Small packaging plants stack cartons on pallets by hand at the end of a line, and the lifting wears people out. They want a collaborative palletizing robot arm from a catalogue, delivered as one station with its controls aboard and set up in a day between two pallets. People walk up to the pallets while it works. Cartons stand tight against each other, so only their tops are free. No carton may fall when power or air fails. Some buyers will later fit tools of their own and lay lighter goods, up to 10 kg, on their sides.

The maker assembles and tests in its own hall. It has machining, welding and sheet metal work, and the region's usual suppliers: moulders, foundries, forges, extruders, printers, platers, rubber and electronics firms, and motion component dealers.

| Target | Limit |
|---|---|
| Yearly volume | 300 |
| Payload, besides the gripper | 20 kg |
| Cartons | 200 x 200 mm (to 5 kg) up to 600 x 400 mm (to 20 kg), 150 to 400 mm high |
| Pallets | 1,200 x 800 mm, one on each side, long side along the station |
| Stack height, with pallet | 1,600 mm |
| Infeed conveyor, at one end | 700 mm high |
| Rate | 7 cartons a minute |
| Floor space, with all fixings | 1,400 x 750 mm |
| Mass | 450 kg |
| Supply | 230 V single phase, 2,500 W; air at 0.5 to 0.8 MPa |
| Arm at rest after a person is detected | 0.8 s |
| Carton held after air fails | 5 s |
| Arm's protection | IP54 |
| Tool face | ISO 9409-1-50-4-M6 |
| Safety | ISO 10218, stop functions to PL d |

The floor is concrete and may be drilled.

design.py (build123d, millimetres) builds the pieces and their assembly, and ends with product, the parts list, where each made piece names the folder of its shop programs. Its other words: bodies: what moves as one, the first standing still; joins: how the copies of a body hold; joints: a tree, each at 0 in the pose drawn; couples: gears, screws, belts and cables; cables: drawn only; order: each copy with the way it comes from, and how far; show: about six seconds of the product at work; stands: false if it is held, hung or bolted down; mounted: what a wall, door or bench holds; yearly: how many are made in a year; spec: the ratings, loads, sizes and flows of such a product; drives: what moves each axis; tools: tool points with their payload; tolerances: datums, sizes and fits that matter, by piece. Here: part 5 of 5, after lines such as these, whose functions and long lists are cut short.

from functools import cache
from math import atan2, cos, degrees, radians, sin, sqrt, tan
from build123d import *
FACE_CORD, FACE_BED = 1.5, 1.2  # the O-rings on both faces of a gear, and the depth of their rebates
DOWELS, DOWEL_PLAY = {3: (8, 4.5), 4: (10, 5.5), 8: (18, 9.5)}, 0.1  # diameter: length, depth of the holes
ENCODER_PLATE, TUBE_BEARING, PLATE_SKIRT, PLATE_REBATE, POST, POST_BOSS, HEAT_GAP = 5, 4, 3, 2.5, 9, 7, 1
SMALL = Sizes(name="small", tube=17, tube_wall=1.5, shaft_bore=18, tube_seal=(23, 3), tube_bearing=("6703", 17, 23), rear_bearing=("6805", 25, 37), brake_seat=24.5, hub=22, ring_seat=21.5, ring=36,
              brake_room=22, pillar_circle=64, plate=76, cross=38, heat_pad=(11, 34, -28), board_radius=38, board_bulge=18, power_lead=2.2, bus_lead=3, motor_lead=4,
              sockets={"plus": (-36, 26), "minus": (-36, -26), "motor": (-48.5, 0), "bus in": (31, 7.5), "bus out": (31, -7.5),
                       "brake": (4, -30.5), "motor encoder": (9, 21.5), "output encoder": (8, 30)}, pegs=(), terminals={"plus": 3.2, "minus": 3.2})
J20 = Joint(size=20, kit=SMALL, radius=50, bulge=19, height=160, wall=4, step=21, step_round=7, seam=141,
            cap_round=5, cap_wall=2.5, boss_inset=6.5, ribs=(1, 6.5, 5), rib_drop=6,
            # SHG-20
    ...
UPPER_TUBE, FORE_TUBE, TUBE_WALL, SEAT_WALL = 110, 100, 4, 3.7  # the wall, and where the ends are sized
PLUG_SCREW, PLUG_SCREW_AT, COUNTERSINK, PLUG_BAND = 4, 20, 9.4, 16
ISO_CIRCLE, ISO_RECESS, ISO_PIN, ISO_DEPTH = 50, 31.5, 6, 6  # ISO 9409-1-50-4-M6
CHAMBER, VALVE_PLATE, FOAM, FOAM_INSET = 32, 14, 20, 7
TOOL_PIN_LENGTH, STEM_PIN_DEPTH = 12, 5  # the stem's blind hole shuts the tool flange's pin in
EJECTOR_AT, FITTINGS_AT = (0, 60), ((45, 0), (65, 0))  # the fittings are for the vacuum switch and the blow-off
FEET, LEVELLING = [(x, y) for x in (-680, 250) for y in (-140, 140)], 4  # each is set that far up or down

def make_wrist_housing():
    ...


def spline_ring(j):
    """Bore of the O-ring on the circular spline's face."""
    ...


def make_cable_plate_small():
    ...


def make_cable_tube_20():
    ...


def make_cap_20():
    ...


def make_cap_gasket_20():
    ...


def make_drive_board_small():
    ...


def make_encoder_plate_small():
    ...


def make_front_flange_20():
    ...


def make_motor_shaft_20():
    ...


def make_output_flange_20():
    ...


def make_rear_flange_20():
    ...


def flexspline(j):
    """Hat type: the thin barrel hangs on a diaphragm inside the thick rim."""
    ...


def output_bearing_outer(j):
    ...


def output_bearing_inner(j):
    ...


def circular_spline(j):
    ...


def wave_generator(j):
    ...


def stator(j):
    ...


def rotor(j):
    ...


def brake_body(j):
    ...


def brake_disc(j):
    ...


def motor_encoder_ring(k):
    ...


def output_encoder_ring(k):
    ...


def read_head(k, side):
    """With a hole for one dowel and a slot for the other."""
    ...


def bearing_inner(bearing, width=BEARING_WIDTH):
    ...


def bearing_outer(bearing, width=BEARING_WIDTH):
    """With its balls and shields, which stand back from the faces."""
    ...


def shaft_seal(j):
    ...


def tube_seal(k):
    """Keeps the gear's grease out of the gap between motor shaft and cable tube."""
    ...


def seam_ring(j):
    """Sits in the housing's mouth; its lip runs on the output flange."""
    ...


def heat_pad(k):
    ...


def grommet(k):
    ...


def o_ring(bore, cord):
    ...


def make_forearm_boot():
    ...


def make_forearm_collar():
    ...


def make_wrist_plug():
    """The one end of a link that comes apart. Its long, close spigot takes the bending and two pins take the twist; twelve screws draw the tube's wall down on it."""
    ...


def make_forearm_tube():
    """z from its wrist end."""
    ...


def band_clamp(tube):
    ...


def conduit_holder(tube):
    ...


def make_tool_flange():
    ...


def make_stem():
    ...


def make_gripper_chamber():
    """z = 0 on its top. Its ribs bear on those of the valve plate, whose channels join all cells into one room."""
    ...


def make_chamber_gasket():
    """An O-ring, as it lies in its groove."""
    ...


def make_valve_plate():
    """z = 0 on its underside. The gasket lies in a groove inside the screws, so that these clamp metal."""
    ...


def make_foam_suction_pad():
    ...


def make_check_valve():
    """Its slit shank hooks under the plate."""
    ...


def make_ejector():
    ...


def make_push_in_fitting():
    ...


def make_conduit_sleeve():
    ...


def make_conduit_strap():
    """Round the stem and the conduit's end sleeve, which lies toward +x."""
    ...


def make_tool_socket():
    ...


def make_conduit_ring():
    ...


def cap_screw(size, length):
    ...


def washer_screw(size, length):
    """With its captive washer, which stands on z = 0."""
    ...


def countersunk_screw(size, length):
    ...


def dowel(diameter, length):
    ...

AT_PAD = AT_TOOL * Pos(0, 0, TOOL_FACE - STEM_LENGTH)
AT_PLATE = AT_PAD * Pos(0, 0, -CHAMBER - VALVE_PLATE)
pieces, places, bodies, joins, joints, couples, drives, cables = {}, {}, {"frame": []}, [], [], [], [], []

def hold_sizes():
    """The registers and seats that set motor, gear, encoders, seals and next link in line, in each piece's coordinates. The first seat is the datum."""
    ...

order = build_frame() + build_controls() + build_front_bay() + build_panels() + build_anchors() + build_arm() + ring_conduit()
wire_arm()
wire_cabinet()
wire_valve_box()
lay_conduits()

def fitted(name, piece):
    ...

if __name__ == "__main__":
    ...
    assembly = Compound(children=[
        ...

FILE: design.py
        *fitted("Forearm tube", make_forearm_tube()),  # Forearm tube
        *fitted("Forearm collar", make_forearm_collar()),  # Forearm collar
        *fitted("Forearm boot", make_forearm_boot()),  # Forearm boot
        *fitted("Tool flange", make_tool_flange()),  # Tool flange
        *fitted("Tool socket", make_tool_socket()),  # Tool socket
        *fitted("Dowel 3", dowel(3, DOWELS[3][0])),  # Dowel 3
        *fitted("Output flange 20", make_output_flange_20()),  # Output flange 20
        *fitted("Cable tube 20", make_cable_tube_20()),  # Cable tube 20
        *fitted("Grommet small", grommet(SMALL)),  # Grommet small
        *fitted("Seam ring 20", seam_ring(J20)),  # Seam ring 20
        *fitted("Cup ring 20", o_ring(J20.relief - 2 * FACE_CORD, FACE_CORD)),  # Cup ring 20
        *fitted("Flexspline 20", flexspline(J20)),  # Flexspline 20
        *fitted("Crossed roller bearing outer 20", output_bearing_outer(J20)),  # Crossed roller bearing outer 20
        *fitted("Crossed roller bearing inner 20", output_bearing_inner(J20)),  # Crossed roller bearing inner 20
        *fitted("Circular spline 20", circular_spline(J20)),  # Circular spline 20
        *fitted("Wave generator 20", wave_generator(J20)),  # Wave generator 20
        *fitted("Screw M3x22 with thread lock", cap_screw(3, 22)),  # Screw M3x22 with thread lock
        *fitted("Screw M2.5x14 with thread lock", cap_screw(2.5, 14)),  # Screw M2.5x14 with thread lock
        *fitted("Screw M3x30 with thread lock", cap_screw(3, 30)),  # Screw M3x30 with thread lock
        *fitted("Motor shaft 20", make_motor_shaft_20()),  # Motor shaft 20
        *fitted("Tube seal small", tube_seal(SMALL)),  # Tube seal small
        *fitted("Front flange 20", make_front_flange_20()),  # Front flange 20
        *fitted("Bearing 6806 inner ring", bearing_inner(J20.front_bearing)),  # Bearing 6806 inner ring
        *fitted("Bearing 6806 outer ring", bearing_outer(J20.front_bearing)),  # Bearing 6806 outer ring
        *fitted("Shaft seal 20", shaft_seal(J20)),  # Shaft seal 20
        *fitted("Spline ring 20", o_ring(spline_ring(J20), FACE_CORD)),  # Spline ring 20
        *fitted("Screw M3x25 with thread lock", cap_screw(3, 25)),  # Screw M3x25 with thread lock
        *fitted("Deck screw M3x16 with thread lock", washer_screw(3, 16)),  # Deck screw M3x16 with thread lock
        *fitted("Rotor 20", rotor(J20)),  # Rotor 20
        *fitted("Stator 20", stator(J20)),  # Stator 20
        *fitted("Wrist housing", make_wrist_housing()),  # Wrist housing
        *fitted("Rear flange 20", make_rear_flange_20()),  # Rear flange 20
        *fitted("Bearing 6805 inner ring", bearing_inner(SMALL.rear_bearing)),  # Bearing 6805 inner ring
        *fitted("Bearing 6805 outer ring", bearing_outer(SMALL.rear_bearing)),  # Bearing 6805 outer ring
        *fitted("Screw M3x10 with thread lock", cap_screw(3, 10)),  # Screw M3x10 with thread lock
        *fitted("Brake 20", brake_body(J20)),  # Brake 20
        *fitted("Brake disc 20", brake_disc(J20)),  # Brake disc 20
        *fitted("Motor encoder ring small", motor_encoder_ring(SMALL)),  # Motor encoder ring small
        *fitted("Output encoder ring small", output_encoder_ring(SMALL)),  # Output encoder ring small
        *fitted("Encoder plate small", make_encoder_plate_small()),  # Encoder plate small
        *fitted("Bearing 6703 inner ring", bearing_inner(SMALL.tube_bearing, TUBE_BEARING)),  # Bearing 6703 inner ring
        *fitted("Bearing 6703 outer ring", bearing_outer(SMALL.tube_bearing, TUBE_BEARING)),  # Bearing 6703 outer ring
        *fitted("Motor encoder head small", read_head(SMALL, -1)),  # Motor encoder head small
        *fitted("Output encoder head small", read_head(SMALL, 1)),  # Output encoder head small
        *fitted("Heat pad small", heat_pad(SMALL)),  # Heat pad small
        *fitted("Cable plate small", make_cable_plate_small()),  # Cable plate small
        *fitted("Drive board small", make_drive_board_small()),  # Drive board small
        *fitted("Cap gasket 20", make_cap_gasket_20()),  # Cap gasket 20
        *fitted("Cap 20", make_cap_20()),  # Cap 20
        *fitted("Screw M3x12", cap_screw(3, 12)),  # Screw M3x12
        *fitted("Wrist plug", make_wrist_plug()),  # Wrist plug
        *fitted("Screw M3x35 with thread lock", cap_screw(3, 35)),  # Screw M3x35 with thread lock
        *fitted("Countersunk screw M4x12 with thread lock", countersunk_screw(PLUG_SCREW, 12)),  # Countersunk screw M4x12 with thread lock
        *fitted("Gripper chamber", make_gripper_chamber()),  # Gripper chamber
        *fitted("Valve plate", make_valve_plate()),  # Valve plate
        *fitted("Check valve", make_check_valve()),  # Check valve
        *fitted("Chamber gasket", make_chamber_gasket()),  # Chamber gasket
        *fitted("Foam suction pad", make_foam_suction_pad()),  # Foam suction pad
        *fitted("Ejector", make_ejector()),  # Ejector
        *fitted("Push-in fitting", make_push_in_fitting()),  # Push-in fitting
        *fitted("Screw M3x16 with thread lock", cap_screw(3, 16)),  # Screw M3x16 with thread lock
        *fitted("Stem", make_stem()),  # Stem
        *fitted("Tool dowel", dowel(ISO_PIN, TOOL_PIN_LENGTH)),  # Tool dowel
        *fitted("Conduit sleeve", make_conduit_sleeve()),  # Conduit sleeve
        *fitted("Conduit strap", make_conduit_strap()),  # Conduit strap
        *fitted("Conduit ring", make_conduit_ring()),  # Conduit ring
        *fitted("Upper arm band clamp", band_clamp(UPPER_TUBE)),  # Upper arm band clamp
        *fitted("Upper arm conduit holder", conduit_holder(UPPER_TUBE)),  # Upper arm conduit holder
        *fitted("Forearm band clamp", band_clamp(FORE_TUBE)),  # Forearm band clamp
        *fitted("Forearm conduit holder", conduit_holder(FORE_TUBE)),  # Forearm conduit holder
    ])

# Supply rails:
#   230 V 16 A: mains gland, isolator, breaker, filter, then both supplies; earth to the terminals, and from there to a stud on every panel.
#   48 V 62 A: drive supply, contactors A and B in series, terminals with the shunt regulator and a 63 A fuse, base socket, then a red and a black PTFE core of 6 mm2 to the elbow.
#     Their lugs are stacked on each board's screw terminals, so no board carries another's current. A 15 A fuse on the elbow's board feeds the wrists through 1.5 mm2.
#     On a reset A closes first, the precharge relay bridges B until the boards' 2,500 uF are full, then B closes.
#   24 V 10 A: control supply, buffer battery, terminals with a 6 A fuse for controller, touch screen, safety relay, IO module and fan, and a 2 A fuse for the arm.
#   12 V and 3.3 V: made on each drive board from the 48 V or the arm's 24 V, so that controller and encoders stay awake in a stop. The brake hangs on the same two sources.
# The green trunk holds CAN, 0 V, the arm's 24 V, and the boards' 12 V with the three lines that the safety relay's contacts join to it: brakes-free, and torque-off A and B.
# Each board drives its motor (orange lead; at the joint's peak torque 45 A in base and shoulder, 26 A in the elbow, 10 A in a wrist), switches its brake (black lead),
#   reads both encoders (grey leads), and lowers its current when the sensor beside its bridges passes 95 C. Its gate drivers get their 12 V through two optical relays in series, one on each torque-off line,
#   and its brake's coil gets its current through a third, on the brakes-free line.
# The stop button and the two scanners go in two channels to the safety relay (yellow leads). It tells the controller to brake, and 0.6 s later, whatever the controller does, takes away torque-off A and B,
#   brakes-free and both contactors, whose mirror contacts it watches. So a sinking load cannot keep the brakes open by the current that it feeds back. A scanner's outer field only slows the arm.
#   The yellow lead from the controller also brings it the CAN, over which it reads and compares both encoders of every joint. If a joint fails to slow or to report, it takes all this away at once;
#   if an axis passes its limit, it starts a stop.
# The controller keeps every move so slow that the drives' peak torque stops it within 0.5 s. The boards then close the brakes on a standing arm, and these hold by 0.55 s, before the torque goes. That limits J2 when it lowers 20 kg:
#   120 deg/s up to a reach of 1.25 m, 75 deg/s at 1.45 m and 40 deg/s at 1.6 m. The scanners' fields are laid out for 0.8 s (ISO 13855), as the arm rests only at 0.7 s if its drives fail, so the arm stands before a hand reaches it or the valve box under the shoulder.
# The blue button resets. The white one, while it is held, gives brakes-free back without torque, from the battery if need be: the axis chosen on the screen is let go in short pulses, to free someone.
# The IO module reads the other buttons, the vacuum and pressure switches and the lower sockets, and switches the lamps and both coils of the solenoid valve (grey leads).
# A lead of several cores is drawn as one round cable that ends at its socket or terminal, without its small plug or ring lug; the backplate's ducts and ties are left out
# Air, 0.6 MPa: hose, slide valve, filter-regulator, lubricator (left dry, as the ejector needs), bulkhead, receiver, conduit, solenoid valve, then one tube to the ejector and one for the blow-off; a third leads the vacuum back to its switch.
# The vacuum valve is open without current, so a carton stays on in a stop. If the air fails, the receiver runs the ejector for 7 s, in which the carton is set down.
PICK = {"J2": 8, "J3": 30, "J4": -38}
CLEAR = {"J2": 2, "J3": 2, "J4": -4}
product = {
    "name": "Collaborative palletizing robot arm with vacuum gripper",
    "yearly": 300,
    "pieces": pieces,
    "bodies": bodies,
    "joins": joins,
    "joints": sorted(joints, key=lambda joint: joint["name"]),  # each drive's own range; on the station, cabinet, links and conduit allow less
    "couples": couples,
    # "rated" is the gear's limit for the mean torque of a cycle, "peak" for its repeated peaks. From pose to pose, weight and payload ask 370 N m of J2, 170 of J3 and 40 of a wrist (root mean square).
    # Only stretched out level do they ask about 700, 330 and 95, under the peak; the controller watches the mean, and parks a standing arm on its brakes (1,280, 600 and 150 N m).
    "drives": drives,
    "tools": [{"on": "Foam suction pad-1", "at": (AT_PLATE * Pos(0, 0, -FOAM)).position, "payload_kg": 20}],  # under the foam, besides the 4 kg of stem and gripper
    "cables": cables,
    "order": order,
    "show": [{"move": PICK, "seconds": 1.0},
             {"move": CLEAR, "seconds": 0.7},
             {"move": {"J1": -100, "J2": 18, "J3": -14, "J4": -4, "J6": 180}, "seconds": 1.3},
             {"move": {"J2": 52, "J3": 6, "J4": -58}, "seconds": 1.0},
             {"move": {"J2": 15, "J3": -15, "J4": 0, "J5": 25, "J6": 0}, "seconds": 1.0},
             {"move": {"J1": 0, "J2": 0, "J3": 0, "J5": 0, "J6": -180}, "seconds": 1.3}],
    "stands": False,
    "mounted": [f"Levelling foot-{k + 1}" for k in range(len(FEET))],  # held down on the floor by an M12 anchor through each bracket, which the site supplies
    "tolerances": hold_sizes(),
    "spec": {"grams": 370000,
             "volts": 230, "watts": 2500,
             # The gripper's flow is suction, at 0.8 bar below the room's pressure
             "flows": [{"of": "air", "bar": 0.8, "in": (AT_PLATE * Pos(0, 0, -1)).position, "out": (AT_PAD * Pos(*EJECTOR_AT, 8)).position, "bore": 3}]},
}
